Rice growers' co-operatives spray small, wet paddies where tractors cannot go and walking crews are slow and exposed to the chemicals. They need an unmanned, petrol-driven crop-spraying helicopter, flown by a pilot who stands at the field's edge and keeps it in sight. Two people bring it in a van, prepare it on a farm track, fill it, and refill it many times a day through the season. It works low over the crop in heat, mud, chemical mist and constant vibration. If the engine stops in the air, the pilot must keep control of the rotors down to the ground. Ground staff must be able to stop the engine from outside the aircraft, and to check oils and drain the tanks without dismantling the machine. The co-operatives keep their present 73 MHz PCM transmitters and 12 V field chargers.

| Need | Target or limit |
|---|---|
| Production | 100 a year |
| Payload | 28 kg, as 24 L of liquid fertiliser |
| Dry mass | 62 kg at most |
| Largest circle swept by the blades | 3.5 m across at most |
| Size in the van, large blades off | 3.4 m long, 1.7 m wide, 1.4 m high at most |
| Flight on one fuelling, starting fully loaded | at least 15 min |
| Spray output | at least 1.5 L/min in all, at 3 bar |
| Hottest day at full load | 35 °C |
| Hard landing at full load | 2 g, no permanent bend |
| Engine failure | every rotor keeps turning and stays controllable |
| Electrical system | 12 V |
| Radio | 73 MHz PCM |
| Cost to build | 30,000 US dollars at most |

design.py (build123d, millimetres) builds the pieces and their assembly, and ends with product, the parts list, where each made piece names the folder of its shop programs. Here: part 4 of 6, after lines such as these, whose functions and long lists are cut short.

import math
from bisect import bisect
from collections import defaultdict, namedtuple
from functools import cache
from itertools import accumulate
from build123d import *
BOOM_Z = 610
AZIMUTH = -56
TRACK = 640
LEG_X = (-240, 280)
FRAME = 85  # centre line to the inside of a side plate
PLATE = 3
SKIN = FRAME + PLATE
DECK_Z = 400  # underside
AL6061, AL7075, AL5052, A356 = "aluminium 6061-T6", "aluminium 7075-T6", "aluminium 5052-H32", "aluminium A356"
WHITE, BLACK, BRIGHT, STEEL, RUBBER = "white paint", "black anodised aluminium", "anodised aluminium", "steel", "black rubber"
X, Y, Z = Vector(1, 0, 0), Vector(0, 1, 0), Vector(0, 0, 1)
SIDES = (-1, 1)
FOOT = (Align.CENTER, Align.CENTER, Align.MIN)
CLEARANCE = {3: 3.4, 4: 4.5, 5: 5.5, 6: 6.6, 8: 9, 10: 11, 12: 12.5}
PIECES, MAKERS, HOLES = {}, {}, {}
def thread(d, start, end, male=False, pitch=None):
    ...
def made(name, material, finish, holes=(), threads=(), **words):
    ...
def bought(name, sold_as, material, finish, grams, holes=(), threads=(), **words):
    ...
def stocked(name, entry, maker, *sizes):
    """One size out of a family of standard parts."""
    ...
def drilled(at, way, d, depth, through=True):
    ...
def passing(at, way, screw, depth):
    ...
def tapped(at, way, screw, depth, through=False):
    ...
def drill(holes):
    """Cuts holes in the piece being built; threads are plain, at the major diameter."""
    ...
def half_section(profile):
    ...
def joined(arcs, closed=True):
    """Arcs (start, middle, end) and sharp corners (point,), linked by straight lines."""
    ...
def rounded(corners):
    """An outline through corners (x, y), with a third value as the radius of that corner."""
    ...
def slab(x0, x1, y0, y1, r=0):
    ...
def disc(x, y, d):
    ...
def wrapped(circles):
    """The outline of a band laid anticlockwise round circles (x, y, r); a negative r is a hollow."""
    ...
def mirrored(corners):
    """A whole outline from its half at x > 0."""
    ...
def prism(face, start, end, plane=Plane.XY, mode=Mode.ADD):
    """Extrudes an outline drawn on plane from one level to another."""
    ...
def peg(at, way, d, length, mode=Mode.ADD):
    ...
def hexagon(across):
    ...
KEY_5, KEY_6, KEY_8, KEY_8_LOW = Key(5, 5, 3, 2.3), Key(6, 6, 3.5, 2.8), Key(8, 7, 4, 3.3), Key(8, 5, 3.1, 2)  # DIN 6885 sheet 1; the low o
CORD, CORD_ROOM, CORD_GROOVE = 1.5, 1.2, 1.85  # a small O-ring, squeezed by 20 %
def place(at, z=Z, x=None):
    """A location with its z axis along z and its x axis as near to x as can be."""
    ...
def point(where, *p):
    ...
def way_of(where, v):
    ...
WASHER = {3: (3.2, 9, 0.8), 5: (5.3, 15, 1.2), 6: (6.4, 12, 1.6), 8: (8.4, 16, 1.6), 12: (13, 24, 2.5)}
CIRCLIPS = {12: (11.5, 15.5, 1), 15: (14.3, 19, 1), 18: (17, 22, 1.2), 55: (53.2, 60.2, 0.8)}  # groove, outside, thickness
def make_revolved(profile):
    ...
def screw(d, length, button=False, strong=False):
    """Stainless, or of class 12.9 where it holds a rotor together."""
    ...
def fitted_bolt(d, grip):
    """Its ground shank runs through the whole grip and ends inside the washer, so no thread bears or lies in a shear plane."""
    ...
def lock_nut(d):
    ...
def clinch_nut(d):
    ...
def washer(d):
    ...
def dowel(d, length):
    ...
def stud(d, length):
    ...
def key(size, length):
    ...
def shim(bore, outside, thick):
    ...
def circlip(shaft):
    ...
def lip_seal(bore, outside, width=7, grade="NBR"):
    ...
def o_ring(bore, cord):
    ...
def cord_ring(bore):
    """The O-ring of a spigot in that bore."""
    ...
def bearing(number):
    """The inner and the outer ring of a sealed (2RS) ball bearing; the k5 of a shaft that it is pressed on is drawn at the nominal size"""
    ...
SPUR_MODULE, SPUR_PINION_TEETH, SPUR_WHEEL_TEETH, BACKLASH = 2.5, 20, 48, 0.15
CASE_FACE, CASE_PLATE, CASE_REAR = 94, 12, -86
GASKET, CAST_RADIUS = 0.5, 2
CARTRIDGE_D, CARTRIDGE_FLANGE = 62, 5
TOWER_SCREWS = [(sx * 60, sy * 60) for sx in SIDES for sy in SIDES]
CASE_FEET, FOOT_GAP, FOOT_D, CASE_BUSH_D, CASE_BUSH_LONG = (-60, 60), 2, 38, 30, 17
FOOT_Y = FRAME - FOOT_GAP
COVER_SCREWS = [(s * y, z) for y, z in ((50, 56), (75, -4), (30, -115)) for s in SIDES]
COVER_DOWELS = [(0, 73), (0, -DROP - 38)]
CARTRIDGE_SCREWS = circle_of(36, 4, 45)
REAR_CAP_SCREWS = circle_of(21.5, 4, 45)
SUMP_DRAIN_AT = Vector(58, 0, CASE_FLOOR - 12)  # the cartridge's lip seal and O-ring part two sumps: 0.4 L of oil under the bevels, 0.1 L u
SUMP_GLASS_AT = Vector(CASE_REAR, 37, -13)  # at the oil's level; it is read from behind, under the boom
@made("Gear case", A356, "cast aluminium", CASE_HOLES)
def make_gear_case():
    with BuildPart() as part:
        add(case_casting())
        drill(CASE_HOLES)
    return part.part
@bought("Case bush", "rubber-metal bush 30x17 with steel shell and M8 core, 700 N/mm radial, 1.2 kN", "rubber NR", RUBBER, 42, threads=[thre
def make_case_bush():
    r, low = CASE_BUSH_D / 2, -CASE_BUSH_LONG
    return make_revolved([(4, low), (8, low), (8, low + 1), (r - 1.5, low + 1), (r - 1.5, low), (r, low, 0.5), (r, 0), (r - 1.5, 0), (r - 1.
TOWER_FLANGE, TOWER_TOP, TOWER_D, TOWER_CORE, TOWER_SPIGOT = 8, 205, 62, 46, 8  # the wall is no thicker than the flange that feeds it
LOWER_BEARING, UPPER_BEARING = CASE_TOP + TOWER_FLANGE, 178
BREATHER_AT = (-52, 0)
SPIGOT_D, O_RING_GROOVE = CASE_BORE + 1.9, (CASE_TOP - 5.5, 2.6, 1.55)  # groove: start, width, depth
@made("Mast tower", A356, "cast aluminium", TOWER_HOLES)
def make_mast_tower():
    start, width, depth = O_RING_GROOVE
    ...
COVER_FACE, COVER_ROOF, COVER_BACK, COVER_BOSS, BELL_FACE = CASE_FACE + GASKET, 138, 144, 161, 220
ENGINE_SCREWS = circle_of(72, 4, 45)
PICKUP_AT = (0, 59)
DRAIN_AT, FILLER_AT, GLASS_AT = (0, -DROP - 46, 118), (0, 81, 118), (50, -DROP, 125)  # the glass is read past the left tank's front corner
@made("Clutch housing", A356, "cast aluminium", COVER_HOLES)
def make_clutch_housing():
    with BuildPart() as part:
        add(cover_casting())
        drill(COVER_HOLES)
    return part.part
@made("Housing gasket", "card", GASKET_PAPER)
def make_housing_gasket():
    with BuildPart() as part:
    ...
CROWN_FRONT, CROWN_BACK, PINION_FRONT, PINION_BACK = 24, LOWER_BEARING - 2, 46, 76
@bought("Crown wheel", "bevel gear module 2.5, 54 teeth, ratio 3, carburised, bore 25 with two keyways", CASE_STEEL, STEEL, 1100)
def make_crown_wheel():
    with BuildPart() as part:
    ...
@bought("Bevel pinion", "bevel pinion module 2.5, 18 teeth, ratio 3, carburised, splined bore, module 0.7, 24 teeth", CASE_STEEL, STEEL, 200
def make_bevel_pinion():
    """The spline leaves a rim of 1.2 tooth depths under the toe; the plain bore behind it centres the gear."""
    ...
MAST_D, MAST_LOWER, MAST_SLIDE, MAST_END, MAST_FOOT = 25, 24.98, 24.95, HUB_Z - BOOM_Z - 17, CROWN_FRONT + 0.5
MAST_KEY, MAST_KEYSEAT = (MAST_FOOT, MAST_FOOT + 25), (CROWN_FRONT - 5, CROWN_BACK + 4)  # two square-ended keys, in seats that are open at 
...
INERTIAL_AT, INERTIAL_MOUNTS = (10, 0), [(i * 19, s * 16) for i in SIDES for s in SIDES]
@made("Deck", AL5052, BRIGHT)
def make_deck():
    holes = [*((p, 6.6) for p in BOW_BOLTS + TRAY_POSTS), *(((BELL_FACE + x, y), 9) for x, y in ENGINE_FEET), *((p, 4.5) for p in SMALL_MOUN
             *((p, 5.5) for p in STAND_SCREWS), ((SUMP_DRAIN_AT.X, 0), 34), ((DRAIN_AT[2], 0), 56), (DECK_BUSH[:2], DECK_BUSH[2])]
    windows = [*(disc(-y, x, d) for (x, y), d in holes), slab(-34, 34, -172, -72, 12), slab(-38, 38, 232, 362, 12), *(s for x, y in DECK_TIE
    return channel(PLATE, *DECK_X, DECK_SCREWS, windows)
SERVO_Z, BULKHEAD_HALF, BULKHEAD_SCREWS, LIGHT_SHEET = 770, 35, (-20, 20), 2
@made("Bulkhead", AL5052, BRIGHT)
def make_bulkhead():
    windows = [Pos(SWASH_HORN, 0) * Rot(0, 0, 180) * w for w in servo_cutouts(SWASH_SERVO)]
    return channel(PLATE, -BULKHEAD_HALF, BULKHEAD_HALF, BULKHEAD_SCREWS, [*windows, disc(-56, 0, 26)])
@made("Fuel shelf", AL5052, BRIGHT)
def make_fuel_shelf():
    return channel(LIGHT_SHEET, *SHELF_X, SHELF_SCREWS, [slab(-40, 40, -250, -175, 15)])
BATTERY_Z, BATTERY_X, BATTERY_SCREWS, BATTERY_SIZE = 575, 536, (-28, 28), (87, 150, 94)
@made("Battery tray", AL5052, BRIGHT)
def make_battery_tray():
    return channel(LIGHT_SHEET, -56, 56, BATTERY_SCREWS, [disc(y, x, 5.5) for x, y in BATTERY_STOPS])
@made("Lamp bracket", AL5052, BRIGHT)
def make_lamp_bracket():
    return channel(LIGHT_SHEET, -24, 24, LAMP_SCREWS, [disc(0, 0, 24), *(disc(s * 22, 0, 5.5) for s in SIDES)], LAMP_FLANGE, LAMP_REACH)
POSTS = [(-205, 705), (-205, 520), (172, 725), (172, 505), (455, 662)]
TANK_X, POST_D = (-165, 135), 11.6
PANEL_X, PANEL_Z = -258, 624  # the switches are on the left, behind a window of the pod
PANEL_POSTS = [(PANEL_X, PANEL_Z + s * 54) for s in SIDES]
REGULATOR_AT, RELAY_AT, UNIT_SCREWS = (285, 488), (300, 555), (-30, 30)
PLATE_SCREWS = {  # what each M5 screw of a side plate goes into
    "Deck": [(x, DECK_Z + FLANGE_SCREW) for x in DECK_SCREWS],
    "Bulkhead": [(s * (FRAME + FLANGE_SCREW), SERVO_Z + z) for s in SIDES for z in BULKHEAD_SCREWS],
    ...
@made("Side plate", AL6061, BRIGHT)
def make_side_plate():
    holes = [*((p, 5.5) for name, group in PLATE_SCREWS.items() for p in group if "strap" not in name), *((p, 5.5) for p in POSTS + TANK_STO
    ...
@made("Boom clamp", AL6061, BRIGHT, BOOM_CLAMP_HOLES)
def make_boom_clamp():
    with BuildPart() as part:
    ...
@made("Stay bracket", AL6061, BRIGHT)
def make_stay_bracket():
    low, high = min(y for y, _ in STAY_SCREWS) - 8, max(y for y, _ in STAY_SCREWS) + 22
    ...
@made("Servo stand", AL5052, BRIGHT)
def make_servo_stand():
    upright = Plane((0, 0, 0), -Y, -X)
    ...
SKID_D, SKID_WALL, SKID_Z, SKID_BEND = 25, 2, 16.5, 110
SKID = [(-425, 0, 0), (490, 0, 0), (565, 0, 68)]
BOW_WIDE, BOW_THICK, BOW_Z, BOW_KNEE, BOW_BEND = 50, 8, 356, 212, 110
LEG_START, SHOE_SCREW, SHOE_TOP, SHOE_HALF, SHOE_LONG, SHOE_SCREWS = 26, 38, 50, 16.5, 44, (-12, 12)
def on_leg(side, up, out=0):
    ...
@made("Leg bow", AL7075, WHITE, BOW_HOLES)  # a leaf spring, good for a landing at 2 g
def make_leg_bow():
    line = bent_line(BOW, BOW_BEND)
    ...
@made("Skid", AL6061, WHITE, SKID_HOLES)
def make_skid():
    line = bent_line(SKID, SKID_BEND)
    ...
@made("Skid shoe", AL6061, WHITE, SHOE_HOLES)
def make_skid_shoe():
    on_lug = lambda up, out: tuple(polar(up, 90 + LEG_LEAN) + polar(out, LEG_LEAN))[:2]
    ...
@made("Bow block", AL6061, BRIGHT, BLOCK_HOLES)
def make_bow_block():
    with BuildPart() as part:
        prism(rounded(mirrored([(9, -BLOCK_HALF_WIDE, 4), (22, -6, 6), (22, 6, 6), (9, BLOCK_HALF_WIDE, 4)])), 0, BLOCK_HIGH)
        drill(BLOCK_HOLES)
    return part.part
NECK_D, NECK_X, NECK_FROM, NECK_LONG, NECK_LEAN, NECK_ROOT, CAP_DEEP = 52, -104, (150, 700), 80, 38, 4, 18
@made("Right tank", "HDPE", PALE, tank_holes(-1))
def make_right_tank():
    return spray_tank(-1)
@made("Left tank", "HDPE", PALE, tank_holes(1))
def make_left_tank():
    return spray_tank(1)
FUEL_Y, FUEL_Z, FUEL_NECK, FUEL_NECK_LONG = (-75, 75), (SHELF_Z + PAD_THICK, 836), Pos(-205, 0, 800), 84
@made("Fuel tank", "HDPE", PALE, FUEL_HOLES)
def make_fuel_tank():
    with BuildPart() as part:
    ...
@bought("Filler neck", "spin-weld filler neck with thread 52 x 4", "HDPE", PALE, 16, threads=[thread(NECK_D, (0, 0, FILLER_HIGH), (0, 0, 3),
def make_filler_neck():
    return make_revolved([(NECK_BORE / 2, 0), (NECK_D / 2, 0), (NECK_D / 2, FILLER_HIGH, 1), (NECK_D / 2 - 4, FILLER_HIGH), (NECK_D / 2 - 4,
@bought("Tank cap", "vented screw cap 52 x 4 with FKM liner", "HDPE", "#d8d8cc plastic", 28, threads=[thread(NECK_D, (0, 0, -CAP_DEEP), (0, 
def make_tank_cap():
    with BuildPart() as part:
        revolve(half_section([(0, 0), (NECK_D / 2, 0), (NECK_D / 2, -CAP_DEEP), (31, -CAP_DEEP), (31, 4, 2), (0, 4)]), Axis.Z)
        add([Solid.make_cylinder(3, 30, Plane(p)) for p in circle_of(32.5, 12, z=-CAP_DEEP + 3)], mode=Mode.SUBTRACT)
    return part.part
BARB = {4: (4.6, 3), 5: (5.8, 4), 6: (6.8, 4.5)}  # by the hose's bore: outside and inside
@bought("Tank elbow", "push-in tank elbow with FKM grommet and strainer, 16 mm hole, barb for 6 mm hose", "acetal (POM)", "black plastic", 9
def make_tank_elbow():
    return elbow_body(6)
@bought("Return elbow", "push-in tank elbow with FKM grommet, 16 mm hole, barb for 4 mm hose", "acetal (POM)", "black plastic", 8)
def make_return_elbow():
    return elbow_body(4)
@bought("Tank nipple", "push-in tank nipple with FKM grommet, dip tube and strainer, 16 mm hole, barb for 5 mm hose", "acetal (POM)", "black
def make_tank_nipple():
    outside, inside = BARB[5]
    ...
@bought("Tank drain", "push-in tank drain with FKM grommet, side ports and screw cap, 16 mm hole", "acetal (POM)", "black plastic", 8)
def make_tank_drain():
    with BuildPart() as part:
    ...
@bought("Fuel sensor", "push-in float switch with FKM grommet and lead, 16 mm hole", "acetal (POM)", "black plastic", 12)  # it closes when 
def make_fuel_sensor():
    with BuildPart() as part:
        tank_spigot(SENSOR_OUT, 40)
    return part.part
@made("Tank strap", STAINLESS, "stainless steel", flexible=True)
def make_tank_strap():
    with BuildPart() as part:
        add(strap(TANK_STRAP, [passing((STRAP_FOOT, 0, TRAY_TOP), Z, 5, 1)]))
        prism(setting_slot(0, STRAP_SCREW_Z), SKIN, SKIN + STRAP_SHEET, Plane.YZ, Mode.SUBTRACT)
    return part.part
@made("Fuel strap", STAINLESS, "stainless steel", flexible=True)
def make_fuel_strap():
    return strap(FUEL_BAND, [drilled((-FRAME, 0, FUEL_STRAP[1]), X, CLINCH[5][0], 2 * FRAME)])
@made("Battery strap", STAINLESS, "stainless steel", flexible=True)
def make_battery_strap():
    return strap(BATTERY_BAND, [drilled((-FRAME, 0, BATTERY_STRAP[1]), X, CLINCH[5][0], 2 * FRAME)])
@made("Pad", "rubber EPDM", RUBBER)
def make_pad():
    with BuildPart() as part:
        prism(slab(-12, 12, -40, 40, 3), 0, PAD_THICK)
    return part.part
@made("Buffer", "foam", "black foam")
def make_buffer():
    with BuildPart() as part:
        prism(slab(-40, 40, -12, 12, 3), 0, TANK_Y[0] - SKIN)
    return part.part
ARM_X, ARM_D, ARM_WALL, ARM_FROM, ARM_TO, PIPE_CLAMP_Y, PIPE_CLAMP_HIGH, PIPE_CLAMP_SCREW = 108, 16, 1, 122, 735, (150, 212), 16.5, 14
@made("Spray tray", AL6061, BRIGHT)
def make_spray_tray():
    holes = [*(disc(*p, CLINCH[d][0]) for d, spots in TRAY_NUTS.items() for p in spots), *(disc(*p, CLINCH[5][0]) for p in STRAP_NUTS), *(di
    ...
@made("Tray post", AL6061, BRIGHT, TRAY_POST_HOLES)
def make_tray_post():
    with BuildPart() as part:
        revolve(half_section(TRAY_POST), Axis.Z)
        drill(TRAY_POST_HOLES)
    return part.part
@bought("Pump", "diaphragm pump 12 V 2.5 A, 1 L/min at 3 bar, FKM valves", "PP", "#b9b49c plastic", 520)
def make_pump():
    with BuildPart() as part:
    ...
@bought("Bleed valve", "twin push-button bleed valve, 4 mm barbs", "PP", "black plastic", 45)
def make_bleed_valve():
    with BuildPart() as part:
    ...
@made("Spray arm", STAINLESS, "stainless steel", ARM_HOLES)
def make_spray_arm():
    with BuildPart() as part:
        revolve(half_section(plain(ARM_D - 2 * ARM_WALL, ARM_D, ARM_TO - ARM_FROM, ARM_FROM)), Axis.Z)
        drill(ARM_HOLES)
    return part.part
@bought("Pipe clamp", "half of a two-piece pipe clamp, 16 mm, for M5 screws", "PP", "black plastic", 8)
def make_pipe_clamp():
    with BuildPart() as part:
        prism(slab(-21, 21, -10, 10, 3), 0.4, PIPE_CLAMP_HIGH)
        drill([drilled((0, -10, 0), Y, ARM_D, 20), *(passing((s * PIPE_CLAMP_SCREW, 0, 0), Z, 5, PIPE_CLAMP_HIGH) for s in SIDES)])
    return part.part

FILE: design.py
INLET_LONG = 24


@bought("Arm inlet", "push-fit reducer with grab ring, 16 mm pipe to 6 mm hose barb", "acetal (POM)", "black plastic", 14)
def make_arm_inlet():
    outside, inside = (d / 2 for d in BARB[6])
    return make_revolved([(inside, -INLET_LONG), (outside, -INLET_LONG), (outside, -8), (11.5, -6), (11.5, 15, 1), (8, 15), (8, 0), (inside, 0)])


@bought("Arm cap", "push-fit end cap with grab ring, 16 mm pipe", "acetal (POM)", "black plastic", 9)
def make_arm_cap():
    return make_revolved([(0, -4), (11.5, -4, 2), (11.5, 15, 1), (8, 15), (8, 0), (0, 0)])


@bought("Nozzle", "clamp-on nozzle body for 16 mm pipe with diaphragm check valve and G1/4 cone tip, 0.3 L/min", "PP", "#e8e4c8 plastic", 48)
def make_nozzle():
    """The pipe lies along z; the tip points along +x."""
    with BuildPart() as part:
        Cylinder(13, 22)
        revolve(Rot(0, 90, 0) * half_section([(0, 6), (9, 6), (9, 50), (13, 50), (13, 66, 2), (6, 66), (4, 74), (0, 74)]), Axis.X)
        peg((32, 0, 0), Y, 16, 18)
        peg((32, 18, 0), Y, 26, 13)
        drill([drilled((0, 0, -11), Z, ARM_D, 22), drilled((7, 0, 0), X, 4, 60), drilled((66, 0, 0), X, 1.2, 8)])
    return part.part


# ================================================================ pod
def section(x, y0, y1, z0, z1, n, mid, slope, side):
    """The outline across X at x: y0 to y1 wide at height mid, z0 to z1 high. n: 2 an ellipse, 3 full, 6 nearly square; (above, below) if they differ. Both halves lean in from mid by slope, the draft."""
    y, half, edges = (y0 + y1) / 2, (y1 - y0) / 2, []
    for high, power in zip((z1 - mid, z0 - mid), n if isinstance(n, tuple) else (n, n)):
        if abs(high) < 1e-6:
            edges.append(Edge.make_line((x, y1, mid), (x, y0, mid)))
            continue
        lean = min(slope * abs(high), 0.6 * half)
        turns = [k * math.pi / 400 for k in range(401)]
        rise = [abs(math.sin(t)) ** (2 / power) if 0 < k < 400 else 0 for k, t in enumerate(turns)]
        fine = [Vector(x, y + (half - lean * r) * math.copysign(abs(math.cos(t)) ** (2 / power), math.cos(t)), mid + high * r) for t, r in zip(turns, rise)]
        run = [0, *accumulate((b - a).length for a, b in zip(fine, fine[1:]))]
        spots = [(bisect(run, s := run[-1] * k / 12) - 1, s) for k in range(1, 12)]
        points = [fine[0], *(fine[i] + (fine[i + 1] - fine[i]) * ((s - run[i]) / (run[i + 1] - run[i])) for i, s in spots), fine[-1]]
        ways = [Vector(0, -lean, way * high).normalized() * (run[-1] / 12) for way in (1, -1)]
        edges.append(Edge.make_spline(points, ways, parameters=list(range(13)), scale=False))
    return Wire([edges[side < 0], Edge.make_line((x, y0, mid), (x, y1, mid))] if side else edges)


def closed_end(s, depth, how):
    """Rows that close the end s over depth: a "dome", a barrel about "y" or "z" (which narrows at its tip, for draft), or "flat" with an edge of that radius."""
    x, y0, y1, z0, z1, n, mid = s
    y, out = (y0 + y1) / 2, []
    for f in (0.12, 0.2, 0.3, 0.4, 0.5, 0.6, 0.7, 0.8, 0.87, 0.93, 0.97, 0.99, 1):
        fy, fz = {"dome": (f, f), "y": (1, f), "z": (f, 1 - (1 - f) ** 4 * 1.3), "flat": (1, 1)}[how]
        edge = abs(depth) * (1 - f) * (how == "flat")
        out.append((x + depth * (1 - math.sqrt(1 - f * f)), y + (y0 - y) * fy + edge, y + (y1 - y) * fy - edge, mid + (z0 - mid) * fz + edge, mid + (z1 - mid) * fz - edge, n, mid))
    return out


def even(rows):
    """Rows at even steps, on curves that pass through the given ones and never overshoot them: a loft through uneven sections bulges."""
    flat = [(*r[:5], *(r[5] if isinstance(r[5], tuple) else (r[5], r[5])), r[6]) for r in rows]
    steps = [math.hypot(b[0] - a[0], max(abs(v - u) for u, v in zip(a[1:5], b[1:5]))) for a, b in zip(flat, flat[1:])]
    rates = [[(v - u) / h for u, v in zip(a, b)] for a, b, h in zip(flat, flat[1:], steps)]
    slopes = [rates[0], *([2 * p * q / (p + q) if p * q > 0 else 0 for p, q in zip(a, b)] for a, b in zip(rates, rates[1:])), rates[-1]]
    out, count = [], min(max(round(sum(steps) / 15), 20), 40)
    for i in range(count):
        s, k = i * sum(steps) / (count - 1), 0
        while k < len(steps) - 1 and s > steps[k]:
            s, k = s - steps[k], k + 1
        t, h = s / steps[k], steps[k]
        r = [(1 + 2 * t) * (1 - t) ** 2 * a + t * (1 - t) ** 2 * h * p + t * t * (3 - 2 * t) * b + t * t * (t - 1) * h * q for a, b, p, q in zip(flat[k], flat[k + 1], slopes[k], slopes[k + 1])]
        out.append((*r[:5], (r[5], r[6]), r[7]))
    return out


def laid(rows, wall, start, end, past):
    rows = [(*r[:5], r[5] if len(r) > 5 else 2.5, r[6] if len(r) > 6 else (r[3] + r[4]) / 2) for r in rows]
    if wall:
        slope = lambda k, i: (rows[min(k + 1, len(rows) - 1)][i] - rows[max(k - 1, 0)][i]) / (rows[min(k + 1, len(rows) - 1)][0] - rows[max(k - 1, 0)][0])
        rows = [(r[0], *(r[i] + wall * math.hypot(1, slope(k, i)) * (1 if i % 2 else -1) for i in range(1, 5)), *r[5:]) for k, r in enumerate(rows)]
    for way, how in ((1, start), (-1, end)):
        first, rest = (rows[0], rows[1:]) if way > 0 else (rows[-1], rows[-2::-1])
        first = (first[0] + way * (wall if how else -past * bool(wall)), *first[1:])
        rows = ((closed_end(first, way * max(how[0] - wall, 1), how[1]) if how else [first]) + rest)[::way]
    return even(rows)


def body(rows, wall=0.0, start=None, end=None, side=0, past=1.0, draft=1.5, at=Plane.XY):
    """A smooth solid along X through rows (x, y0, y1, z0, z1, n, mid); n and mid may be left off; mid = z0 (a flat bottom) is for solid bodies with square or dome ends only.
    start, end: (depth, "dome", "y", "z" or "flat") closes that end inside the first or last x, round or with an edge radius, and the next row lies further in than depth; None cuts it square and leaves it open.
    With wall: the room inside, which runs past an open end. side: 1 or -1 gives only what lies above or below mid; a room then reaches 1 past it, so that a half shell is the one less the other. at: where X, Y and Z lie."""
    rows = [(*r[:6], r[6] - side * bool(wall)) for r in laid(rows, wall, start, end, past)]
    near = [(rows[max(k - 1, 0)], rows[min(k + 1, len(rows) - 1)]) for k in range(len(rows))]
    steep = [min(math.hypot(1, max(abs(b[1] - a[1]), abs(b[2] - a[2])) / (b[0] - a[0])), 4) for a, b in near]
    return Solid.make_loft([at * section(*r, math.tan(math.radians(draft)) * s, side) for r, s in zip(rows, steep)])


# The pod is drawn with x forward, y up and z toward the right side. Rows: x, keel, crown, half width, fullness.
POD_SHAPE = [(-405, 348, 882, 224, 2.8), (-120, 342, 899, 239, 2.8), (40, 340, 903, 246, 2.8), (220, 345, 889, 238, 2.7), (360, 372, 861, 216, 2.55), (460, 414, 830, 188, 2.4),
             (540, 462, 804, 160, 2.3), (620, 534, 777, 122, 2.2), (690, 608, 753, 76, 2.1), (760, 660, 724, 34, 2)]
POD_ENDS = dict(start=(185, "dome"), end=(25, "dome"))
POD_WALL, POD_SEAM, POD_NOSE = 2, 0.5, 694
DIMPLE_FLAT, DIMPLE_SLOPE, DIMPLE_BLEND = 10, 30, 12
POST_TOPS = (215, 215, 226, 226, 180)  # inside of the pod at each post
SIDE_SLOT, TANK_NOTCH, FILLER_HOLE = (185, 315, 604, 664), (TANK_X[0] - 8, TANK_X[1] + 8, 458), (NECK_X, 776, 84)
MAST_HOLE, FUEL_HOLE, GRILLE_HOLE, BELLY_HALF = 186, 76, (246, 566, 68), 142
GROMMET_HOLE = 9


def pod_body(wall=0.0):
    """The near half, outside or inside, with a flat dimple at each post."""
    with BuildPart() as part:
        rows = [(x, keel, crown, -half, half, full * (1 + wall / 400), 0) for x, keel, crown, half, full in POD_SHAPE]  # a little fuller inside, which keeps the wall even
        add(body(rows, wall, side=1, draft=2, **POD_ENDS))
        for (x, z), top in zip(POSTS, POST_TOPS):
            floor, flat = top + POD_WALL - wall, DIMPLE_FLAT + wall * math.tan(math.radians(DIMPLE_SLOPE / 2))
            add(Solid.make_cone(flat, flat + 30 / math.tan(math.radians(DIMPLE_SLOPE)), 30, Plane((x, z, floor))), mode=Mode.SUBTRACT)
            fillet(part.edges(Select.LAST).filter_by(GeomType.BSPLINE), DIMPLE_BLEND - wall)
    return part.part


BELLY = [(-372, 58, 15), (-280, 58, 20), (-280, BELLY_HALF, 40), (325, BELLY_HALF, 90)]
BOOM_GAP = FAIRING_R + 6
GROMMET_HOLES = [drilled((x, z, top + POD_WALL), -Z, GROMMET_HOLE, POD_WALL + 1) for (x, z), top in zip(POSTS, POST_TOPS)]
POD_TRIMS = [  # the plane on which openings are drawn, looking out of the pod, and the level from which they go out
    (Plane((0, 0, 0), X, Y), 700, {"mast hole": disc(0, 0, MAST_HOLE), "fuel filler": disc(FUEL_NECK.position.X, 0, FUEL_HOLE), "radiator opening": slab(*GRILLE_HOLE[:2], -GRILLE_HOLE[2], GRILLE_HOLE[2], 30)}),
    (Plane.XZ, -500, {"belly": rounded([(x, -y, r) for x, y, r in BELLY] + BELLY[::-1])}),
    (Plane((0, 0, 0), Z, -X), 330, {"boom opening": rounded(mirrored([(BOOM_GAP, BOOM_Z + FAIRING_LOW - 22, 12), (BOOM_GAP, BOOM_Z + BOOM_GAP, BOOM_GAP - 1)]))}),
    (Plane.XY, 0, {"air slot": slab(*SIDE_SLOT, 18), "tank notch": slab(*TANK_NOTCH[:2], 300, TANK_NOTCH[2], 30), "spray filler": disc(*FILLER_HOLE)}),
]

LEFT_OPENINGS = {"switch window": slab(PANEL_X - 42, PANEL_X + 42, PANEL_Z - 28, PANEL_Z + 28, 14), "oil window": disc(176, 564, 40)}  # the second is in line with the spur gears' sight glass


@cache
def pod_half():
    with BuildPart() as part:
        add(pod_body())
        add(pod_body(POD_WALL), mode=Mode.SUBTRACT)
        prism(slab(-500, POD_NOSE, 300, 1000), POD_SEAM, 300, mode=Mode.INTERSECT)
        for plane, level, openings in POD_TRIMS:
            for opening in openings.values():
                prism(opening, level, level + 300, plane, Mode.SUBTRACT)
        drill(GROMMET_HOLES)
    return part.part


POD_RED = "#e8401c plastic"


@made("Right shell", "ASA", POD_RED, GROMMET_HOLES)
def make_right_shell():
    return pod_half()


@made("Left shell", "ASA", POD_RED, [drilled((h.at.X, h.at.Y, -h.at.Z), Z, h.d, h.depth) for h in GROMMET_HOLES])
def make_left_shell():
    with BuildPart() as part:
        add(mirror(pod_half(), Plane.XY, mode=Mode.PRIVATE))
        for opening in LEFT_OPENINGS.values():
            prism(opening, -300, 0, mode=Mode.SUBTRACT)
    return part.part


GROMMET_LIP, GROMMET_NECK = 2, POD_WALL + 0.3


@bought("Grommet", "flanged rubber bush with a steel sleeve, bore 5, for a 9 mm hole in 2 mm sheet", "rubber EPDM", RUBBER, 0.9)
def make_grommet():
    return make_revolved([(2.6, 0), (7.5, 0, 0.5), (7.5, GROMMET_LIP), (GROMMET_HOLE / 2 + 0.2, GROMMET_LIP), (GROMMET_HOLE / 2 + 0.2, GROMMET_LIP + GROMMET_NECK), (2.6, GROMMET_LIP + GROMMET_NECK)])


def post_profile(length):
    return [(0, 0), (POST_D / 2, 0, 0.4), (POST_D / 2, length, 0.4), (0, length)]


def post_holes(length):
    return [tapped((0, 0, 0), Z, 5, 12), tapped((0, 0, length), -Z, 5, 12)]


def make_pod_post(length):
    with BuildPart() as part:
        revolve(half_section(post_profile(length)), Axis.Z)
        drill(post_holes(length))
    return part.part


@made("Cross tie", AL6061, BRIGHT, post_holes(2 * FRAME))
def make_cross_tie():
    return make_pod_post(2 * FRAME)


STOP_LONG = 56

@made("Tank stop", AL6061, BRIGHT, post_holes(STOP_LONG)[:1])
def make_tank_stop():
    with BuildPart() as part:
        revolve(half_section(post_profile(STOP_LONG)), Axis.Z)
        drill(HOLES["Tank stop"])
    return part.part


POST_LENGTHS = [top - GROMMET_LIP - SKIN for top in POST_TOPS]
for long in set(POST_LENGTHS):
    made(f"Pod post {long}", AL6061, BRIGHT, post_holes(long))(lambda long=long: make_pod_post(long))

LAMP, LAMP_LONG, LAMP_D = "LED warning lamp 12 V 10 W, 112 mm, with socket", 96, 112


@bought("Lamp", LAMP, "aluminium", "black paint", 330, [tapped((s * 22, 0, 0), Z, 5, 10) for s in SIDES])
def make_lamp():
    with BuildPart() as part:
        revolve(half_section([(0, 0), (30, 0), (32, 16), (LAMP_D / 2, 58), (LAMP_D / 2, LAMP_LONG, 2), (LAMP_D / 2 - 6, LAMP_LONG), (LAMP_D / 2 - 6, LAMP_LONG - 5), (0, LAMP_LONG - 5)]), Axis.Z)
        drill(HOLES["Lamp"])
    return part.part


@bought("Lamp lens", LAMP, "PC", "#9aa3ad plastic", 60)
def make_lamp_lens():
    rim = LAMP_D / 2 - 6
    with BuildPart() as part:
        revolve(Plane.XZ * Face(joined([(Vector(0, 0),), (Vector(rim, 0),), (Vector(rim, 5), Vector(rim / 2, 12.6), Vector(0, 15))])), Axis.Z)
    return part.part


# ================================================================ electrics
BATTERY_POSTS = [Vector(-28, s * 58, BATTERY_SIZE[2] + 3) for s in SIDES]  # plus, minus


@bought("Battery", "sealed lead-acid battery 12 V 7 Ah, M6 posts", "ABS", "black plastic", 2500, threads=stud_threads((post, Z) for post in BATTERY_POSTS))
def make_battery():
    long, wide, high = BATTERY_SIZE
    with BuildPart() as part:
        prism(slab(-long / 2, long / 2, -wide / 2, wide / 2, 4), 0, high)
        for post in BATTERY_POSTS:
            peg(post, -Z, 16, 4)
            peg(post, Z, 6, STUD_LONG)
    return part.part


FUSE_TAB, FUSE_STUD = 2, Vector(-26, -9, 11)


@bought("Battery fuse", "terminal fuse 100 A on its holder, for an M6 post, M6 stud", "PBT-GF30", "red plastic", 55, threads=stud_threads([(FUSE_STUD, -Y)]))
def make_battery_fuse():
    with BuildPart() as part:
        prism(wrapped([(0, 0, 8), (FUSE_STUD.X, 0, 7)]), 0, FUSE_TAB)
        prism(Pos(FUSE_STUD.X, 0) * slab(-11, 11, FUSE_STUD.Y, -FUSE_STUD.Y, 2), 0, 2 * FUSE_STUD.Z)
        peg(FUSE_STUD, -Y, 6, STUD_LONG)
        drill([passing((0, 0, 0), Z, 6, FUSE_TAB)])
    return part.part


@bought("Terminal cap", "insulating rubber cap for an M6 terminal nut", "rubber EPDM", "red rubber", 2)
def make_terminal_cap():
    return make_revolved([(5.6, 0), (7.5, 0), (7.5, STUD_LONG + 1.5, 2), (0, STUD_LONG + 1.5), (0, STUD_LONG - 0.5), (5.6, STUD_LONG - 0.5)])


UNIT_FOOT = 3
REGULATOR_SOCKET, RELAY_SOCKET = Vector(25, 0, 19), Vector(-25, 0, 19)
RELAY_STUDS = [Vector(-12, 0, 32), Vector(12, 0, 32), Vector(0, -21, 32)]  # battery, starter, fused supply


def unit_foot():
    prism(wrapped([(UNIT_SCREWS[0], 0, 7), (0, 0, 16), (UNIT_SCREWS[1], 0, 7), (0, 0, 16)]), 0, UNIT_FOOT)
    drill([passing((x, 0, 0), Z, 5, UNIT_FOOT) for x in UNIT_SCREWS])


@bought("Regulator", "rectifier regulator 14.4 V 15 A with fuse", "aluminium", "cast aluminium", 190)
def make_regulator():
    with BuildPart() as part:
        prism(slab(-23, 23, -26, 26, 3), 0, 30)
        prism(slab(-10, 10, 10, 28, 3), 22, REGULATOR_SOCKET.X, Plane.YZ)
        add([Solid.make_box(4, 52, 8, Plane((x - 2, -26, 22))) for x in range(-16, 17, 8)], mode=Mode.SUBTRACT)
        unit_foot()
    return part.part


@bought("Starter relay", "starter relay 12 V 100 A, coil 0.4 A, with a 15 A main fuse to its third M6 stud", "PA6-GF30", "black plastic", 130, threads=stud_threads((terminal, Z) for terminal in RELAY_STUDS))
def make_starter_relay():
    with BuildPart() as part:
        prism(slab(-22, 22, -30, 18, 6), 0, RELAY_STUDS[0].Z)
        prism(slab(-8, 8, 10, 28, 3), -20, RELAY_SOCKET.X, Plane.YZ)
        for terminal in RELAY_STUDS:
            peg(terminal, Z, 6, STUD_LONG)
        unit_foot()
    return part.part


SWITCH_DEEP, SWITCH_TAB, SWITCH_PITCH = 22, 8, 16
PANEL_Y = SKIN + min(POST_LENGTHS)  # its inner face
SWITCHES = {name: PANEL_X + k * 26 for k, name in enumerate(("Stop switch", "Start button", "Master switch"), -1)}
TOGGLE, BUTTON = [(2, -11), (3, -28, 1), (0, -28)], [(4.5, -11), (4.5, -17, 1), (0, -17)]


@made("Switch panel", AL5052, BLACK)
def make_switch_panel():
    (_, low), (_, high) = PANEL_POSTS
    half = [(10, low - 8, 6), (46, PANEL_Z - 30, 8), (46, PANEL_Z + 30, 8), (10, high + 8, 6)]
    with BuildPart() as part:
        prism(Pos(PANEL_X, 0) * rounded(mirrored(half)), 0, LIGHT_SHEET)
        drill([*(passing((x, z, 0), Z, 5, LIGHT_SHEET) for x, z in PANEL_POSTS), *(drilled((x, PANEL_Z, 0), Z, 12.3, LIGHT_SHEET) for x in SWITCHES.values())])
    return part.part


def switch_body(handle):
    """The panel's inner face is z = 0; the handle points along -z."""
    with BuildPart() as part:
        prism(slab(-15, 15, -9, 9, 2), 0, SWITCH_DEEP)
        for s in SIDES:
            prism(Pos(s * SWITCH_PITCH / 2, 0) * slab(-0.4, 0.4, -3.15, 3.15), SWITCH_DEEP, SWITCH_DEEP + SWITCH_TAB)
        revolve(half_section([(0, 0), (6, 0), (6, -11), *handle]), Axis.Z)
    return part.part


SWITCH_THREAD = [thread(12, (0, 0, 0), (0, 0, -11), True, 1)]


@bought("Master switch", "sealed toggle circuit breaker 12 V 15 A, M12 bush", "bakelite", "black plastic", 35, threads=SWITCH_THREAD)
def make_master_switch():
    return switch_body(TOGGLE)


@bought("Stop switch", "sealed toggle switch 12 V 10 A, M12 bush", "bakelite", "red plastic", 25, threads=SWITCH_THREAD)
def make_stop_switch():
    return switch_body(TOGGLE)


@bought("Start button", "sealed push button 12 V 1 A, M12 bush", "bakelite", "green plastic", 18, threads=SWITCH_THREAD)
def make_start_button():
    return switch_body(BUTTON)


@bought("Switch nut", "panel nut M12x1", "brass", "chrome", 2, threads=[thread(12, (0, 0, 0), (0, 0, 3), pitch=1)])
def make_switch_nut():
    with BuildPart() as part:
        prism(hexagon(16), 0, 3)
        peg((0, 0, 0), Z, 12, 3, Mode.SUBTRACT)
    return part.part


RECEIVER_AT, RECEIVER_SIZE, INERTIAL_SIZE, INERTIAL_FLANGE = (-240, -24), (50, 34, 16), (52, 46, 28), 4


def sealed_box(long, wide, high):
    with BuildPart() as part:
        prism(slab(-long / 2, long / 2, -wide / 2, wide / 2, 4), 0, high)
        chamfer(part.edges().group_by(Axis.Z)[-1], 1.5)
    return part.part


@bought("Receiver", "sealed 73 MHz PCM receiver with lead, 5 V, serial output", "ABS", "black plastic", 45)
def make_receiver():
    return sealed_box(*RECEIVER_SIZE)


@bought("Inertial unit", "sealed inertial unit with three gyros and three accelerometers and lead, 5 V, serial output", "aluminium", "#2d4f8f paint", 110)
def make_inertial_unit():
    with BuildPart() as part:
        add(sealed_box(*INERTIAL_SIZE))
        for x, y in INERTIAL_MOUNTS:
            prism(slab(x - math.copysign(5, x), 2 * x, y - math.copysign(5, y), 2 * y, 4), INERTIAL_FLANGE, INERTIAL_SIZE[2], mode=Mode.SUBTRACT)
        drill([passing((x, y, 0), Z, 4, INERTIAL_FLANGE) for x, y in INERTIAL_MOUNTS])
    return part.part


PAD_HIGH = 6


@made("Damping pad", "foam", "black foam")
def make_damping_pad():
    with BuildPart() as part:
        prism(slab(-23, 23, -16, 16, 3), 0, PAD_HIGH)
    return part.part


def make_wire_bush(hole):
    r, behind = hole / 2 - 0.05, -PLATE - 0.2
    with BuildPart() as part:
        revolve(half_section([(r - 1.2, behind - 2.5), (r - 0.4, behind - 2.5), (r + 0.5, behind - 0.4), (r + 0.5, behind), (r, behind), (r, 0), (r + 2, 0), (r + 2, 1.5, 0.5), (r - 1.2, 1.5, 0.5)]), Axis.Z)
        prism(slab(0, hole, -2, 2), behind - 3, 2, mode=Mode.SUBTRACT)
    return part.part


def wire_bush(hole):
    return stocked(f"Wire bush {hole}", {"bought": f"split snap-in cable bushing for a {hole} mm hole", "material": "PA6", "finish": "black plastic", "grams": hole // 12, "flexible": True}, make_wire_bush, hole)


AERIAL_LONG, AERIAL_SLOPE, AERIAL_OUT = 840, 28, 16


@bought("Aerial", "whip aerial 73 MHz with eye base and coaxial lead", "stainless steel", "grey paint", 70)
def make_aerial():
    """The whip points along +x from an eye about z."""
    with BuildPart() as part:
        Cylinder(9, EYE_THICK, align=FOOT)
        revolve(Pos(0, 0, EYE_THICK / 2) * Rot(0, 90, 0) * half_section([(0, 0), (3.9, 0), (3.9, 90), (2.5, 100), (1.5, AERIAL_LONG - 8), (3, AERIAL_LONG - 7), (3, AERIAL_LONG, 1), (0, AERIAL_LONG)]), Axis((0, 0, EYE_THICK / 2), X))
        drill([passing((0, 0, 0), Z, 6, EYE_THICK)])
    return part.part

# Controller: a varnished board in a milled case. A sponge gasket under the lid seals the rim and hugs each socket; the plugs are waterproof and latch.
BOX_HIGH, BOX_FLOOR, BOX_WALL, BOARD_Z, BOX_MOUNT, LID_THICK, LID_GASKET = 16, 2, 3, 7, 15, 2, 3
LID_Z = BOX_HIGH + 2  # the lid seats on four bosses and squeezes the gasket by a third
BOARD_LONG, BOARD_WIDE, BOARD_THICK = CONTROLLER_LONG - 30, CONTROLLER_WIDE - 10, 1.6
BOARD_SCREWS = [(i * (BOARD_LONG / 2 - 4.5), s * (BOARD_WIDE / 2 - 4.5)) for i in (-1, 0, 1) for s in SIDES]
BOX_HOLES = [*(passing((x, y, LID_Z), -Z, 4, LID_Z) for x, y in CONTROLLER_MOUNTS), *(tapped((x, y, BOARD_Z), -Z, 3, BOARD_Z, True) for x, y in BOARD_SCREWS)]
LID_BOSS, SOCKET_HIGH = 8, 13
# Plugs of one size have one voltage on the same pins: 6 for servos, 4 and 3 for 5 V, 8 for the engine.
Plug = namedtuple("Plug", "use family pins x y")
SOCKETS = {("XT60", 2): (15.5, 8.1), ("JWPF", 2): (8.1, 7), ("JWPF", 3): (8.4, 9), ("JWPF", 4): (8.4, 11), ("JWPF", 6): (12.8, 9.8), ("JWPF", 8): (12.5, 11.8)}  # long and wide
PLUGS = {"J1": Plug("supply", "XT60", 2, 46, -19), "J2": Plug("right pump", "JWPF", 2, 46, 2), "J3": Plug("left pump", "JWPF", 2, 46, 21),
         "J4": Plug("front and left servos", "JWPF", 6, -28, 37), "J5": Plug("right and throttle servos", "JWPF", 6, -28, -37), "J6": Plug("tail servo", "JWPF", 6, -49, 20),
         "J7": Plug("receiver", "JWPF", 3, -49, -18), "J8": Plug("inertial unit", "JWPF", 4, 38, 37), "J9": Plug("rotor pickup", "JWPF", 3, 19, 37),
         "J10": Plug("engine, relay and lamp", "JWPF", 8, 32, -37), "J11": Plug("start button", "JWPF", 2, 13, -38), "J12": Plug("fuel sensor", "JWPF", 2, -12, 37)}


@made("Controller case", AL6061, BLACK, BOX_HOLES)
def make_controller_case():
    x, y = BOARD_LONG / 2 + 2, CONTROLLER_WIDE / 2 - BOX_WALL
    with BuildPart() as part:
        prism(slab(-CONTROLLER_LONG / 2, CONTROLLER_LONG / 2, -y - BOX_WALL, y + BOX_WALL, 7), 0, BOX_HIGH)
        for spot in CONTROLLER_MOUNTS:
            peg((*spot, BOX_HIGH), Z, LID_BOSS, LID_Z - BOX_HIGH)
        prism(slab(-x, x, -y, y, 5.5), BOARD_Z, BOX_HIGH, mode=Mode.SUBTRACT)
        bosses = [(5.5, y - 11, 4), (5.5, y, 5.5), (x - 11, y, 5.5), (x - 11, y - 11, 4), (x, y - 11, 5.5)]
        prism(rounded(mirrored([(u, -v, r) for u, v, r in bosses] + bosses[::-1])), BOX_FLOOR, BOX_HIGH, mode=Mode.SUBTRACT)
        drill(BOX_HOLES)
    return part.part


@made("Controller board", "FR4", "green")
def make_controller_board():
    with BuildPart() as part:
        prism(slab(-BOARD_LONG / 2, BOARD_LONG / 2, -BOARD_WIDE / 2, BOARD_WIDE / 2, 4), 0, BOARD_THICK)
        drill([drilled((x, y, 0), Z, 3.2, BOARD_THICK) for x, y in BOARD_SCREWS])
    return part.part


def lid_sheet(thick, round_sockets, screw_hole):
    with BuildPart() as part:
        with BuildSketch():
            add(slab(-CONTROLLER_LONG / 2, CONTROLLER_LONG / 2, -CONTROLLER_WIDE / 2, CONTROLLER_WIDE / 2, 7))
            for _, family, pins, x, y in PLUGS.values():
                u, v = (size / 2 + round_sockets for size in SOCKETS[family, pins])
                add(slab(x - u, x + u, y - v, y + v, 0.5), mode=Mode.SUBTRACT)
            add([disc(x, y, screw_hole) for x, y in CONTROLLER_MOUNTS], mode=Mode.SUBTRACT)
        extrude(amount=thick)
    return part.part


@made("Controller lid", AL5052, BLACK)
def make_controller_lid():
    return lid_sheet(LID_THICK, 1, CLEARANCE[4])


@made("Lid gasket", "foam", "black foam")  # closed-cell, self-adhesive
def make_lid_gasket():
    return lid_sheet(LID_GASKET, -0.2, LID_BOSS + 0.4)


# ================================================================ where each copy goes, and in what order
PLACES, BODIES = defaultdict(list), defaultdict(list, frame=[])
JOINS, JOINTS, LOOPS, DRIVES = [], [], [], []
LEADS = {}  # where the lead of each servo leaves its case: copy, point, way
HOME = Location()


def copy(piece, where, body="frame"):
    PLACES[piece].append(where)
    BODIES[body].append(f"{piece}-{len(PLACES[piece])}")
    return BODIES[body][-1]


def join(a, b, how):
    JOINS.append([a, b, how])
    return a


def joint(name, kind, on, at, axis, moves=None, **words):
    JOINTS.append({"name": name, "type": kind, "on": on, "moves": moves or name, "at": list(at), "axis": list(axis), **words})


class Bench:
    """A sub-assembly: the steps that build it, in order."""

    def __init__(self, name, body="frame"):
        self.name, self.body, self.steps = name, body, []

    def step(self, names, way=Z, travel=60, **words):
        first = all("group" in step for step in self.steps)
        self.steps.append({"put": list(names), **({} if first else {"from": [round(v, 5) for v in Vector(way).normalized()], "travel": round(travel, 1)}), **words})
        return names

    def via(self, *moves):
        """The last step comes round a corner: its further moves, outward."""
        last = self.steps[-1]
        last["path"] = [list(Vector(last.pop("from")) * last.pop("travel")), *map(list, moves)]

    def put(self, piece, where, way=Z, travel=60, body=None, **words):
        return self.step([copy(piece, where, body or self.body)], way, travel, **words)[0]

    def put_all(self, piece, places, way=Z, travel=60, body=None):
        return self.step([copy(piece, where, body or self.body) for where in places], way, travel)

    def put_unit(self, pieces, where, bodies, way=Z, travel=60):
        return self.step([copy(piece, where, body) for piece, body in zip(pieces, bodies)], way, travel)

    def take(self, bench, way=Z, travel=60, **words):
        self.steps.append({"group": bench.name, "steps": bench.steps})
        self.step(["@" + bench.name], way, travel, **words)

    def screws(self, d, length, spots, way, body=None, button=False, strong=False):
        """Screws whose heads bear at spots and face along way."""
        return self.put_all(screw(d, length, button, strong), [place(p, way) for p in spots], way, length + 2, body)

    def nuts(self, d, spots, way, body=None, travel=None):
        return self.put_all(lock_nut(d), [place(p, way) for p in spots], way, travel or 2 * d + 4, body)

    def bolts(self, d, length, spots, way, grip, body=None):
        self.screws(d, length, spots, way, body)
        self.nuts(d, [Vector(p) - way * grip for p in spots], -way, body, length - grip + 2)

    def fitted(self, d, at, way, grip, body):
        """A close-tolerance bolt with its washer and nut."""
        bolt, length = fitted_bolt(d, grip)
        self.put(bolt, place(at, way), way, length + 2, body)
        self.put(washer(d), place(at - way * grip, -way), -way, length - grip + 2, body)
        self.nuts(d, [at - way * (grip + WASHER[d][2])], -way, body, length - grip + 2)

    def cord(self, bore, where, start, way, travel=20, body=None):
        """An O-ring in the groove that starts there."""
        self.put(cord_ring(bore), where * Pos(0, 0, start + CORD_GROOVE / 2), way, travel, body)

    def clinch(self, sheet, d, spots, way):
        for nut in self.put_all(clinch_nut(d), [place(p, way) for p in spots], way, 6):
            join(nut, sheet, "press")

    def bearing(self, number, where, shaft_body, housing_body, way, travel=40):
        return self.put_unit(bearing(number), where, (shaft_body, housing_body), way, travel)

    def key(self, size, span, d, shaft, body=None):
        where = shaft * Pos(d / 2 - size.in_shaft, 0, span[0])
        return self.put(key(size, round(span[1] - span[0])), where, way_of(shaft, X), 10, body)

    def ball_screw(self, at, way, body):
        self.screws(4, 20, [at + way * BALL_HALF], way, body)

    def coupling_screws(self, *spots):
        self.screws(5, 30, [(x, 0, BOOM_Z + COUPLING_FLAT) for x in spots], Z, "lay shaft")

    def bush(self, lever, at, way, piece="Pivot bush"):
        join(self.put(piece, place(at, way) * Pos(0, 0, -BUSH_LONG / 2), way, 14), lever, "press")


def rod_end(bench, at, way, toward, ball_body, travel=14):
    """A rod end and its jam nut, screwed on from their own end; way is its ball's axis, away from the lever."""
    along = (toward - at).normalized()
    eye = Location(Plane(at, along, (way - along * way.dot(along)).normalized()))
    bench.put(JAM_NUT, place(at + along * ROD_END_LONG, along), -along, travel)
    bench.step([copy("Rod end", eye, bench.body), copy("Rod end ball", place(at, way), ball_body)], -along, travel)


def link(bench, name, piece, start, end, threaded=False, later=None, path=None):
    """A control rod between two balls, each (centre, axis, body); the far ball may be screwed on at a later bench."""
    (a, a_way, a_body), (b, b_way, b_body) = start, end
    along, rod = (b - a).normalized(), Bench(name, name)
    length = control_rod(piece, (b - a).length)
    where = place((a + b) / 2 - along * length / 2, along)
    if threaded:
        rod.steps = bench.steps
    rod.put(piece, where, along, length + 40)
    rod_end(rod, a, a_way, b, a_body)
    rod_end(rod, b, b_way, a, b_body)
    if not threaded:
        bench.take(rod, a_way + b_way if (a_way + b_way).length > 0.1 else a_way.cross(along), 25)
    if path:
        bench.steps[-1] = {"put": ["@" + name], "path": [list(move) for move in path]}
    bench.ball_screw(a, a_way, a_body)
    (later or bench).ball_screw(b, b_way, b_body)
    joint(name, "ball", a_body, a, a_way, range={"tilt": [-20, 20], "lean": [-20, 20], "turn": [-45, 45]})
    LOOPS.append({"between": [name, b_body], "at": list(b), "axis": list(b_way), "type": "ball"})


def fork_link(bench, name, slot, pin, pin_way, lever_body, ball, ball_way, ball_body, way, swing):
    """A clevis and a rod end on one stud: it hinges on the lever and so also drives the ball round."""
    along, rod = (ball - pin).normalized(), Bench(name, name)
    rod.put(clevis(slot), Location(Plane(pin, along, pin_way)))
    length = int((ball - pin).length - ROD_STOP - slot)
    rod.put(stud(4, length), place(ball - along * ROD_STOP, along), along, 12)
    rod.put(JAM_NUT, place(pin + along * (slot + 8), along), along, 22)
    rod_end(rod, ball, ball_way, pin, ball_body)
    bench.take(rod, way, 25)
    seated = place(pin + pin_way * 4, -pin_way, -way)
    bolt = bench.put("Clevis pin", seated, pin_way, 11, name)
    join(bench.put(E_CLIP, seated * Pos(0, 0, CLEVIS_GROOVE), way_of(seated, -X), 8, name), bolt, "snap")
    bench.ball_screw(ball, ball_way, ball_body)
    joint(name, "hinge", lever_body, pin, pin_way, range=[-swing, swing])
    LOOPS.append({"between": [name, ball_body], "at": list(ball), "axis": list(ball_way), "type": "ball"})


def plated_root(bench, wood, where, plate, bush, root, thick, bolt):
    """Two plates and a bush, glued on, take a blade's pull to its bolt."""
    normal = way_of(where, Z)
    for z, way in ((root / 2, normal), (-root / 2 - thick, -normal)):
        join(bench.put(plate, where * Pos(0, 0, z), way, 15), wood, "glue")
    join(bench.put(bush, where * Pos(0, bolt, -root / 2 - thick), normal, root + 12), wood, "glue")


def servo(bench, kind, size, name, at, out, body_way, horn_way, arm, swing, torque, speed):
    """A servo behind a 3 mm wall; gives its horn's ball."""
    where = place(at, out, body_way)
    pair = bench.put_unit((kind, f"{kind} output"), where, ("frame", name), -out, 40)
    heads = [point(where, x, y, -SERVO_TAB) for x, y in servo_screws(size)]
    if size is SWASH_SERVO:
        bench.put_all("Nut bar", [where * place((x, 0, PLATE), -Y, X) for x, _ in servo_screws(size)[::2]], out, 12)
        bench.screws(size.screw, 12, heads, -out)
    else:
        bench.bolts(size.screw, 12, heads, -out, SERVO_TAB + PLATE)
    bench.put(servo_horn(arm), place(at, out, horn_way), out, 12, name)
    bench.screws(3, 8, [at + out * HORN_FACE], out, name, True)
    joint(name, "hinge", "frame", at + out * HORN_FACE, out, range=list(swing))
    LEADS[name] = pair[0], point(where, servo_lead(size)), way_of(where, -X)
    DRIVES.append({"joint": name, "by": pair, "rated": torque * 0.6, "peak": torque, "speed": speed})
    return at + out * (HORN_FACE + BALL_HALF) + horn_way * arm, out, name


APEX = Pos(0, 0, BOOM_Z)
ALONG = place((0, 0, BOOM_Z), X, Y)  # z forward, x to the left, y up
MAST_PLACE = APEX * Rot(0, 0, AZIMUTH)
LAY = place((0, 0, BOOM_Z), X, Z)
CRANK = place((0, 0, CRANK_Z), X, Z)
ENGINE_PLACE, INERTIAL_PLACE = Pos(BELL_FACE, 0, CRANK_Z), Pos(*INERTIAL_AT, DECK_Z + PLATE + BOX_MOUNT)
REGULATOR_PLACE, RELAY_PLACE = (place((x, -SKIN, z), -Y, X) for x, z in (REGULATOR_AT, RELAY_AT))


def build_power_unit():
    lay = Bench("lay shaft set", "lay shaft")
    shaft = lay.put("Lay shaft", LAY)
    lay.put("Bevel pinion", LAY, -X, 210)
    for size, z in ((18, PINION_FRONT - CIRCLIPS[18][2]), (15, LAY_CIRCLIPS[0])):
        join(lay.put(circlip(size), LAY * Pos(0, 0, z), -X, z - LAY_TAIL + 5), shaft, "snap")
    inner, outer = lay.bearing("6205", LAY * Pos(0, 0, LAY_BEARING), "lay shaft", "frame", X, 55)
    cartridge = join(lay.put("Pinion cartridge", ALONG, X, 55, "frame"), outer, "press")
    lay.put("Cartridge shim", ALONG * Pos(0, 0, CASE_FACE), -X, 220, "frame")
    lay.cord(CARTRIDGE_D, ALONG, CARTRIDGE_CORD, -X, 210, "frame")
    join(lay.put(lip_seal(SEAL_TRACK, 42), ALONG * Pos(0, 0, CARTRIDGE_SEAL), X, 35, "frame"), cartridge, "press")

    box = Bench("gearbox")
    case = box.put("Gear case", APEX)
    box.put("Drain plug", APEX * place(SUMP_DRAIN_AT, -Z), -Z, 15)
    box.put("Sight glass", APEX * place(SUMP_GLASS_AT, -X), -X, 10)
    for s in SIDES:
        for bush in box.put_all("Case bush", [APEX * place((x, s * FOOT_Y, 0), Y * s) for x in CASE_FEET], Y * s, 22):
            join(bush, case, "press")
    box.take(lay, X, 225)
    box.screws(5, 14, [point(ALONG, p.X, p.Y, CARTRIDGE_TOP) for p in CARTRIDGE_SCREWS], X)
    inner, outer = box.bearing("6002", LAY * Pos(0, 0, REAR_BEARING), "lay shaft", "frame", -X, 55)
    join(inner, shaft, "press")
    rear = place((CASE_REAR - GASKET, 0, BOOM_Z), -X, Y)
    box.put("Cap gasket", rear * Pos(0, 0, -GASKET), -X, 45)
    cap = box.put("Rear cap", rear, -X, 45)
    join(box.put(lip_seal(15, 26), rear * Pos(0, 0, REAR_CAP_LIP), -X, 40), cap, "press")
    box.screws(4, 12, [point(rear, p.X, p.Y, 5) for p in REAR_CAP_SCREWS], -X)
    box.put("Wheel spacer", LAY * Pos(0, 0, LAY_BEARING + 15), X, 40, "lay shaft")
    box.key(KEY_8_LOW, FREEWHEEL_KEY, 25, LAY, "lay shaft")
    wheel = Bench("spur wheel set", "lay shaft")
    gear = wheel.put("Spur wheel", LAY * Rot(0, 0, 180 / SPUR_WHEEL_TEETH))
    join(wheel.put("Freewheel", LAY * Pos(0, 0, FREEWHEEL_AT), X, 25), gear, "press")
    box.take(wheel, X, 30)
    box.put("End washer", LAY * Pos(0, 0, FREEWHEEL_AT + 15), X, 10, "lay shaft")
    box.screws(8, 20, [point(LAY, 0, 0, FREEWHEEL_AT + 15 + END_WASHER_THICK)], X, "lay shaft", True)
    first = Bench("pinion shaft set", "clutch drum")
    pinion = first.put("Pinion shaft", CRANK)
    join(first.bearing("6903", CRANK * Pos(0, 0, CASE_FACE - 7), "clutch drum", "frame", -X, 12)[0], pinion, "press")
    for pin in box.put_all(dowel(5, 12), [ALONG * Pos(y, z, CASE_FACE - 6) for y, z in COVER_DOWELS], X, 12):
        join(pin, case, "press")
    box.put("Housing gasket", ALONG * Pos(0, 0, CASE_FACE), X, 100)
    bell = Bench("clutch housing set")
    housing = bell.put("Clutch housing", ALONG)
    inner, outer = bell.bearing("6004", CRANK * Pos(0, 0, COVER_ROOF), "clutch drum", "frame", -X, 60)
    join(outer, housing, "press")
    bell.take(first, -X, 90)  # a sleeve backs the inner ring through the seal's empty seat
    join(inner, pinion, "press")
    join(bell.put(lip_seal(20, 35, grade="FKM"), CRANK * Pos(0, 0, COVER_BOSS - 8), X, 75), housing, "press")  # beside the clutch and the silencer
    bell.put("Drain plug", place(point(ALONG, *DRAIN_AT), -Z), -Z, 15)
    bell.put("Breather", Pos(point(ALONG, *FILLER_AT)), Z, 12)
    bell.put("Sight glass", place(point(ALONG, *GLASS_AT), Y), Y, 10)
    box.take(bell, X, 95)
    box.screws(6, 60, [point(ALONG, y, z, COVER_BACK) for y, z in COVER_SCREWS], X)
    box.put("Speed pickup", ALONG * Pos(*PICKUP_AT, COVER_BACK), X, 20)
    box.key(KEY_6, DRUM_KEY, TAPER_D, CRANK, "clutch drum")
    box.put("Clutch drum", CRANK, X, 65, "clutch drum")
    box.put("Drum washer", CRANK * Pos(0, 0, DRUM_AT + DRUM_HUB), X, 45, "clutch drum")
    box.screws(6, 16, [point(CRANK, 0, 0, DRUM_AT + DRUM_HUB + DRUM_WASHER_THICK)], X, "clutch drum", True, True)

    mast = Bench("mast set", "rotor")
    shaft = mast.put("Mast", MAST_PLACE)
    inner, upper = mast.bearing("6205", APEX * Pos(0, 0, UPPER_BEARING), "rotor", "frame", -Z, 175)
    join(inner, shaft, "press")
    mast.put("Mast spacer", APEX * Pos(0, 0, LOWER_BEARING + 15), -Z, 160)
    tower = join(mast.put("Mast tower", APEX, -Z, 190, "frame"), upper, "press")
    join(mast.bearing("6205", APEX * Pos(0, 0, LOWER_BEARING), "rotor", "frame", -Z, 50)[1], tower, "press")
    join(mast.put(lip_seal(25, 52), APEX * Pos(0, 0, TOWER_TOP - 7), Z, 205, "frame"), tower, "press")
    mast.put(shim(25, 32, 2), APEX * Pos(0, 0, CROWN_BACK), -Z, 35)
    for angle in (0, 180):
        mast.key(KEY_8, MAST_KEY, MAST_D, MAST_PLACE * Rot(0, 0, angle))
    mast.put("Crown wheel", MAST_PLACE, -Z, 35)
    mast.put("End washer", APEX * Pos(0, 0, CROWN_FRONT - END_WASHER_THICK), -Z, 20)
    mast.screws(8, 20, [point(APEX, 0, 0, CROWN_FRONT - END_WASHER_THICK)], -Z, strong=True)
    mast.put(o_ring(146.5, 2), APEX * Pos(0, 0, O_RING_GROOVE[0] + O_RING_GROOVE[1] / 2), -Z, 35, "frame")
    mast.put("Breather", APEX * Pos(*BREATHER_AT, LOWER_BEARING), Z, 12, "frame")
    box.take(mast, Z, 80)
    box.screws(6, 20, [point(APEX, x, y, LOWER_BEARING) for x, y in TOWER_SCREWS], Z)
    box.put(coupling(15), place((LAY_TAIL + COUPLING_GRIP, 0, BOOM_Z), -X, Z), -X, 25, "lay shaft")
    box.coupling_screws(LAY_TAIL + COUPLING_SCREWS[0])

    engine = Bench("engine set", "crankshaft")
    nose = CRANK * Pos(0, 0, BELL_FACE)
    engine.step([copy("Engine", ENGINE_PLACE), copy("Crankshaft", nose, "crankshaft")])
    engine.key(KEY_5, CRANK_KEY, 17, nose)
    rotor = nose * Pos(0, 0, -7 - CLUTCH_WIDE)
    engine.put("Clutch rotor", rotor, -X, 30)
    engine.put("Drum washer", rotor * Pos(0, 0, CLUTCH_RECESS - DRUM_WASHER_THICK), -X, 10)
    engine.screws(6, 16, [point(rotor, 0, 0, CLUTCH_RECESS - DRUM_WASHER_THICK)], -X, button=True, strong=True)
    box.take(engine, X, 45)
    for p in ENGINE_SCREWS:
        box.screws(8, 25, [point(ENGINE_PLACE, 10, p.X, p.Y)], X)
        box.via(Y * math.copysign(80, p.X))
    joint("main rotor", "hinge", "frame", (0, 0, BOOM_Z + UPPER_BEARING), -Z, "rotor")
    joint("lay shaft", "hinge", "frame", (LAY_BEARING + 7.5, 0, BOOM_Z), X)
    joint("clutch drum", "hinge", "frame", (COVER_ROOF + 6, 0, CRANK_Z), -X)
    joint("crankshaft", "hinge", "frame", (BELL_FACE + 30, 0, CRANK_Z), -X)
    return box


def channel_set(piece, where, thick, screws, screw_at=FLANGE_SCREW, number=""):
    bench = Bench(f"{piece.lower()} set{number}")
    sheet = bench.put(piece, where)
    for s in SIDES:
        bench.clinch(sheet, 5, [point(where, s * (FRAME - thick), y, screw_at) for y in screws], way_of(where, -X * s))
    return bench


def pads(bench, on, places, piece="Pad", side=1):
    for where in places:
        join(bench.put(piece, where, way_of(where, Z * side), 20), on, "glue")


def plate_screws(bench, group, length=10, out=0):
    for s in SIDES:
        bench.screws(5, length, [(x, s * (SKIN + out), z) for x, z in PLATE_SCREWS[group]], Y * s)


def build_landing_gear():
    gear = Bench("landing gear")
    for s in SIDES:
        skid, where = Bench(f"skid set {s}"), Pos(0, s * TRACK / 2, SKID_Z)
        tube = skid.put("Skid", where)
        for x in LEG_X[::-1]:
            skid.put("Skid shoe", where * place((x, 0, 0), X * s, Y * s), -X, x - SKID[0][0] + 40)
            skid.bolts(5, 40, [point(where, x, s * SHOE_HALF, 0)], Y * s, 2 * SHOE_HALF)
        for end, way in ((SKID[0], -X), (SKID[2], Vector(SKID[2]) - Vector(SKID[1]))):
            join(skid.put(tube_plug(SKID_D, SKID_WALL, 12), where * place(end, way), way, 16), tube, "press")
        if s < 0:
            gear.take(skid)
            gear.put_all("Leg bow", [Pos(x, 0, 0) for x in LEG_X], Z, 60)
        else:
            gear.take(skid, -Z, 60)
        out = on_leg(s, 0, 1) - on_leg(s, 0)
        gear.screws(6, 20, [on_leg(s, SHOE_SCREW, BOW_THICK / 2) + X * (x + u) for x in LEG_X for u in SHOE_SCREWS], out, button=True)
    return gear


def build_controller():
    box, where = Bench("controller"), Pos(CONTROLLER_X, 0, DECK_Z + PLATE + BOX_MOUNT)
    box.put("Controller case", where)
    box.put("Controller board", where * Pos(0, 0, BOARD_Z), Z, 20)
    box.screws(3, 8, [point(where, x, y, BOARD_Z + BOARD_THICK) for x, y in BOARD_SCREWS], Z)
    return box, where


def build_panel(side):
    """Stop switch, start button and master switch, in view and in reach from outside."""
    side.put_all(f"Pod post {PANEL_Y - SKIN}", [place((x, SKIN, z), Y) for x, z in PANEL_POSTS], Y, 20)
    side.screws(5, 12, [(x, FRAME, z) for x, z in PANEL_POSTS], -Y, button=True)
    panel, face = Bench("switch panel set"), PANEL_Y + LIGHT_SHEET
    panel.put("Switch panel", place((0, face, 0), -Y, X))
    for switch, x in SWITCHES.items():
        panel.put(switch, place((x, PANEL_Y, PANEL_Z), -Y, Z), -Y, 35)
        panel.put("Switch nut", place((x, face, PANEL_Z), Y), Y, 32)
    side.take(panel, Y, 40)
    side.screws(5, 12, [(x, face, z) for x, z in PANEL_POSTS], Y, button=True)
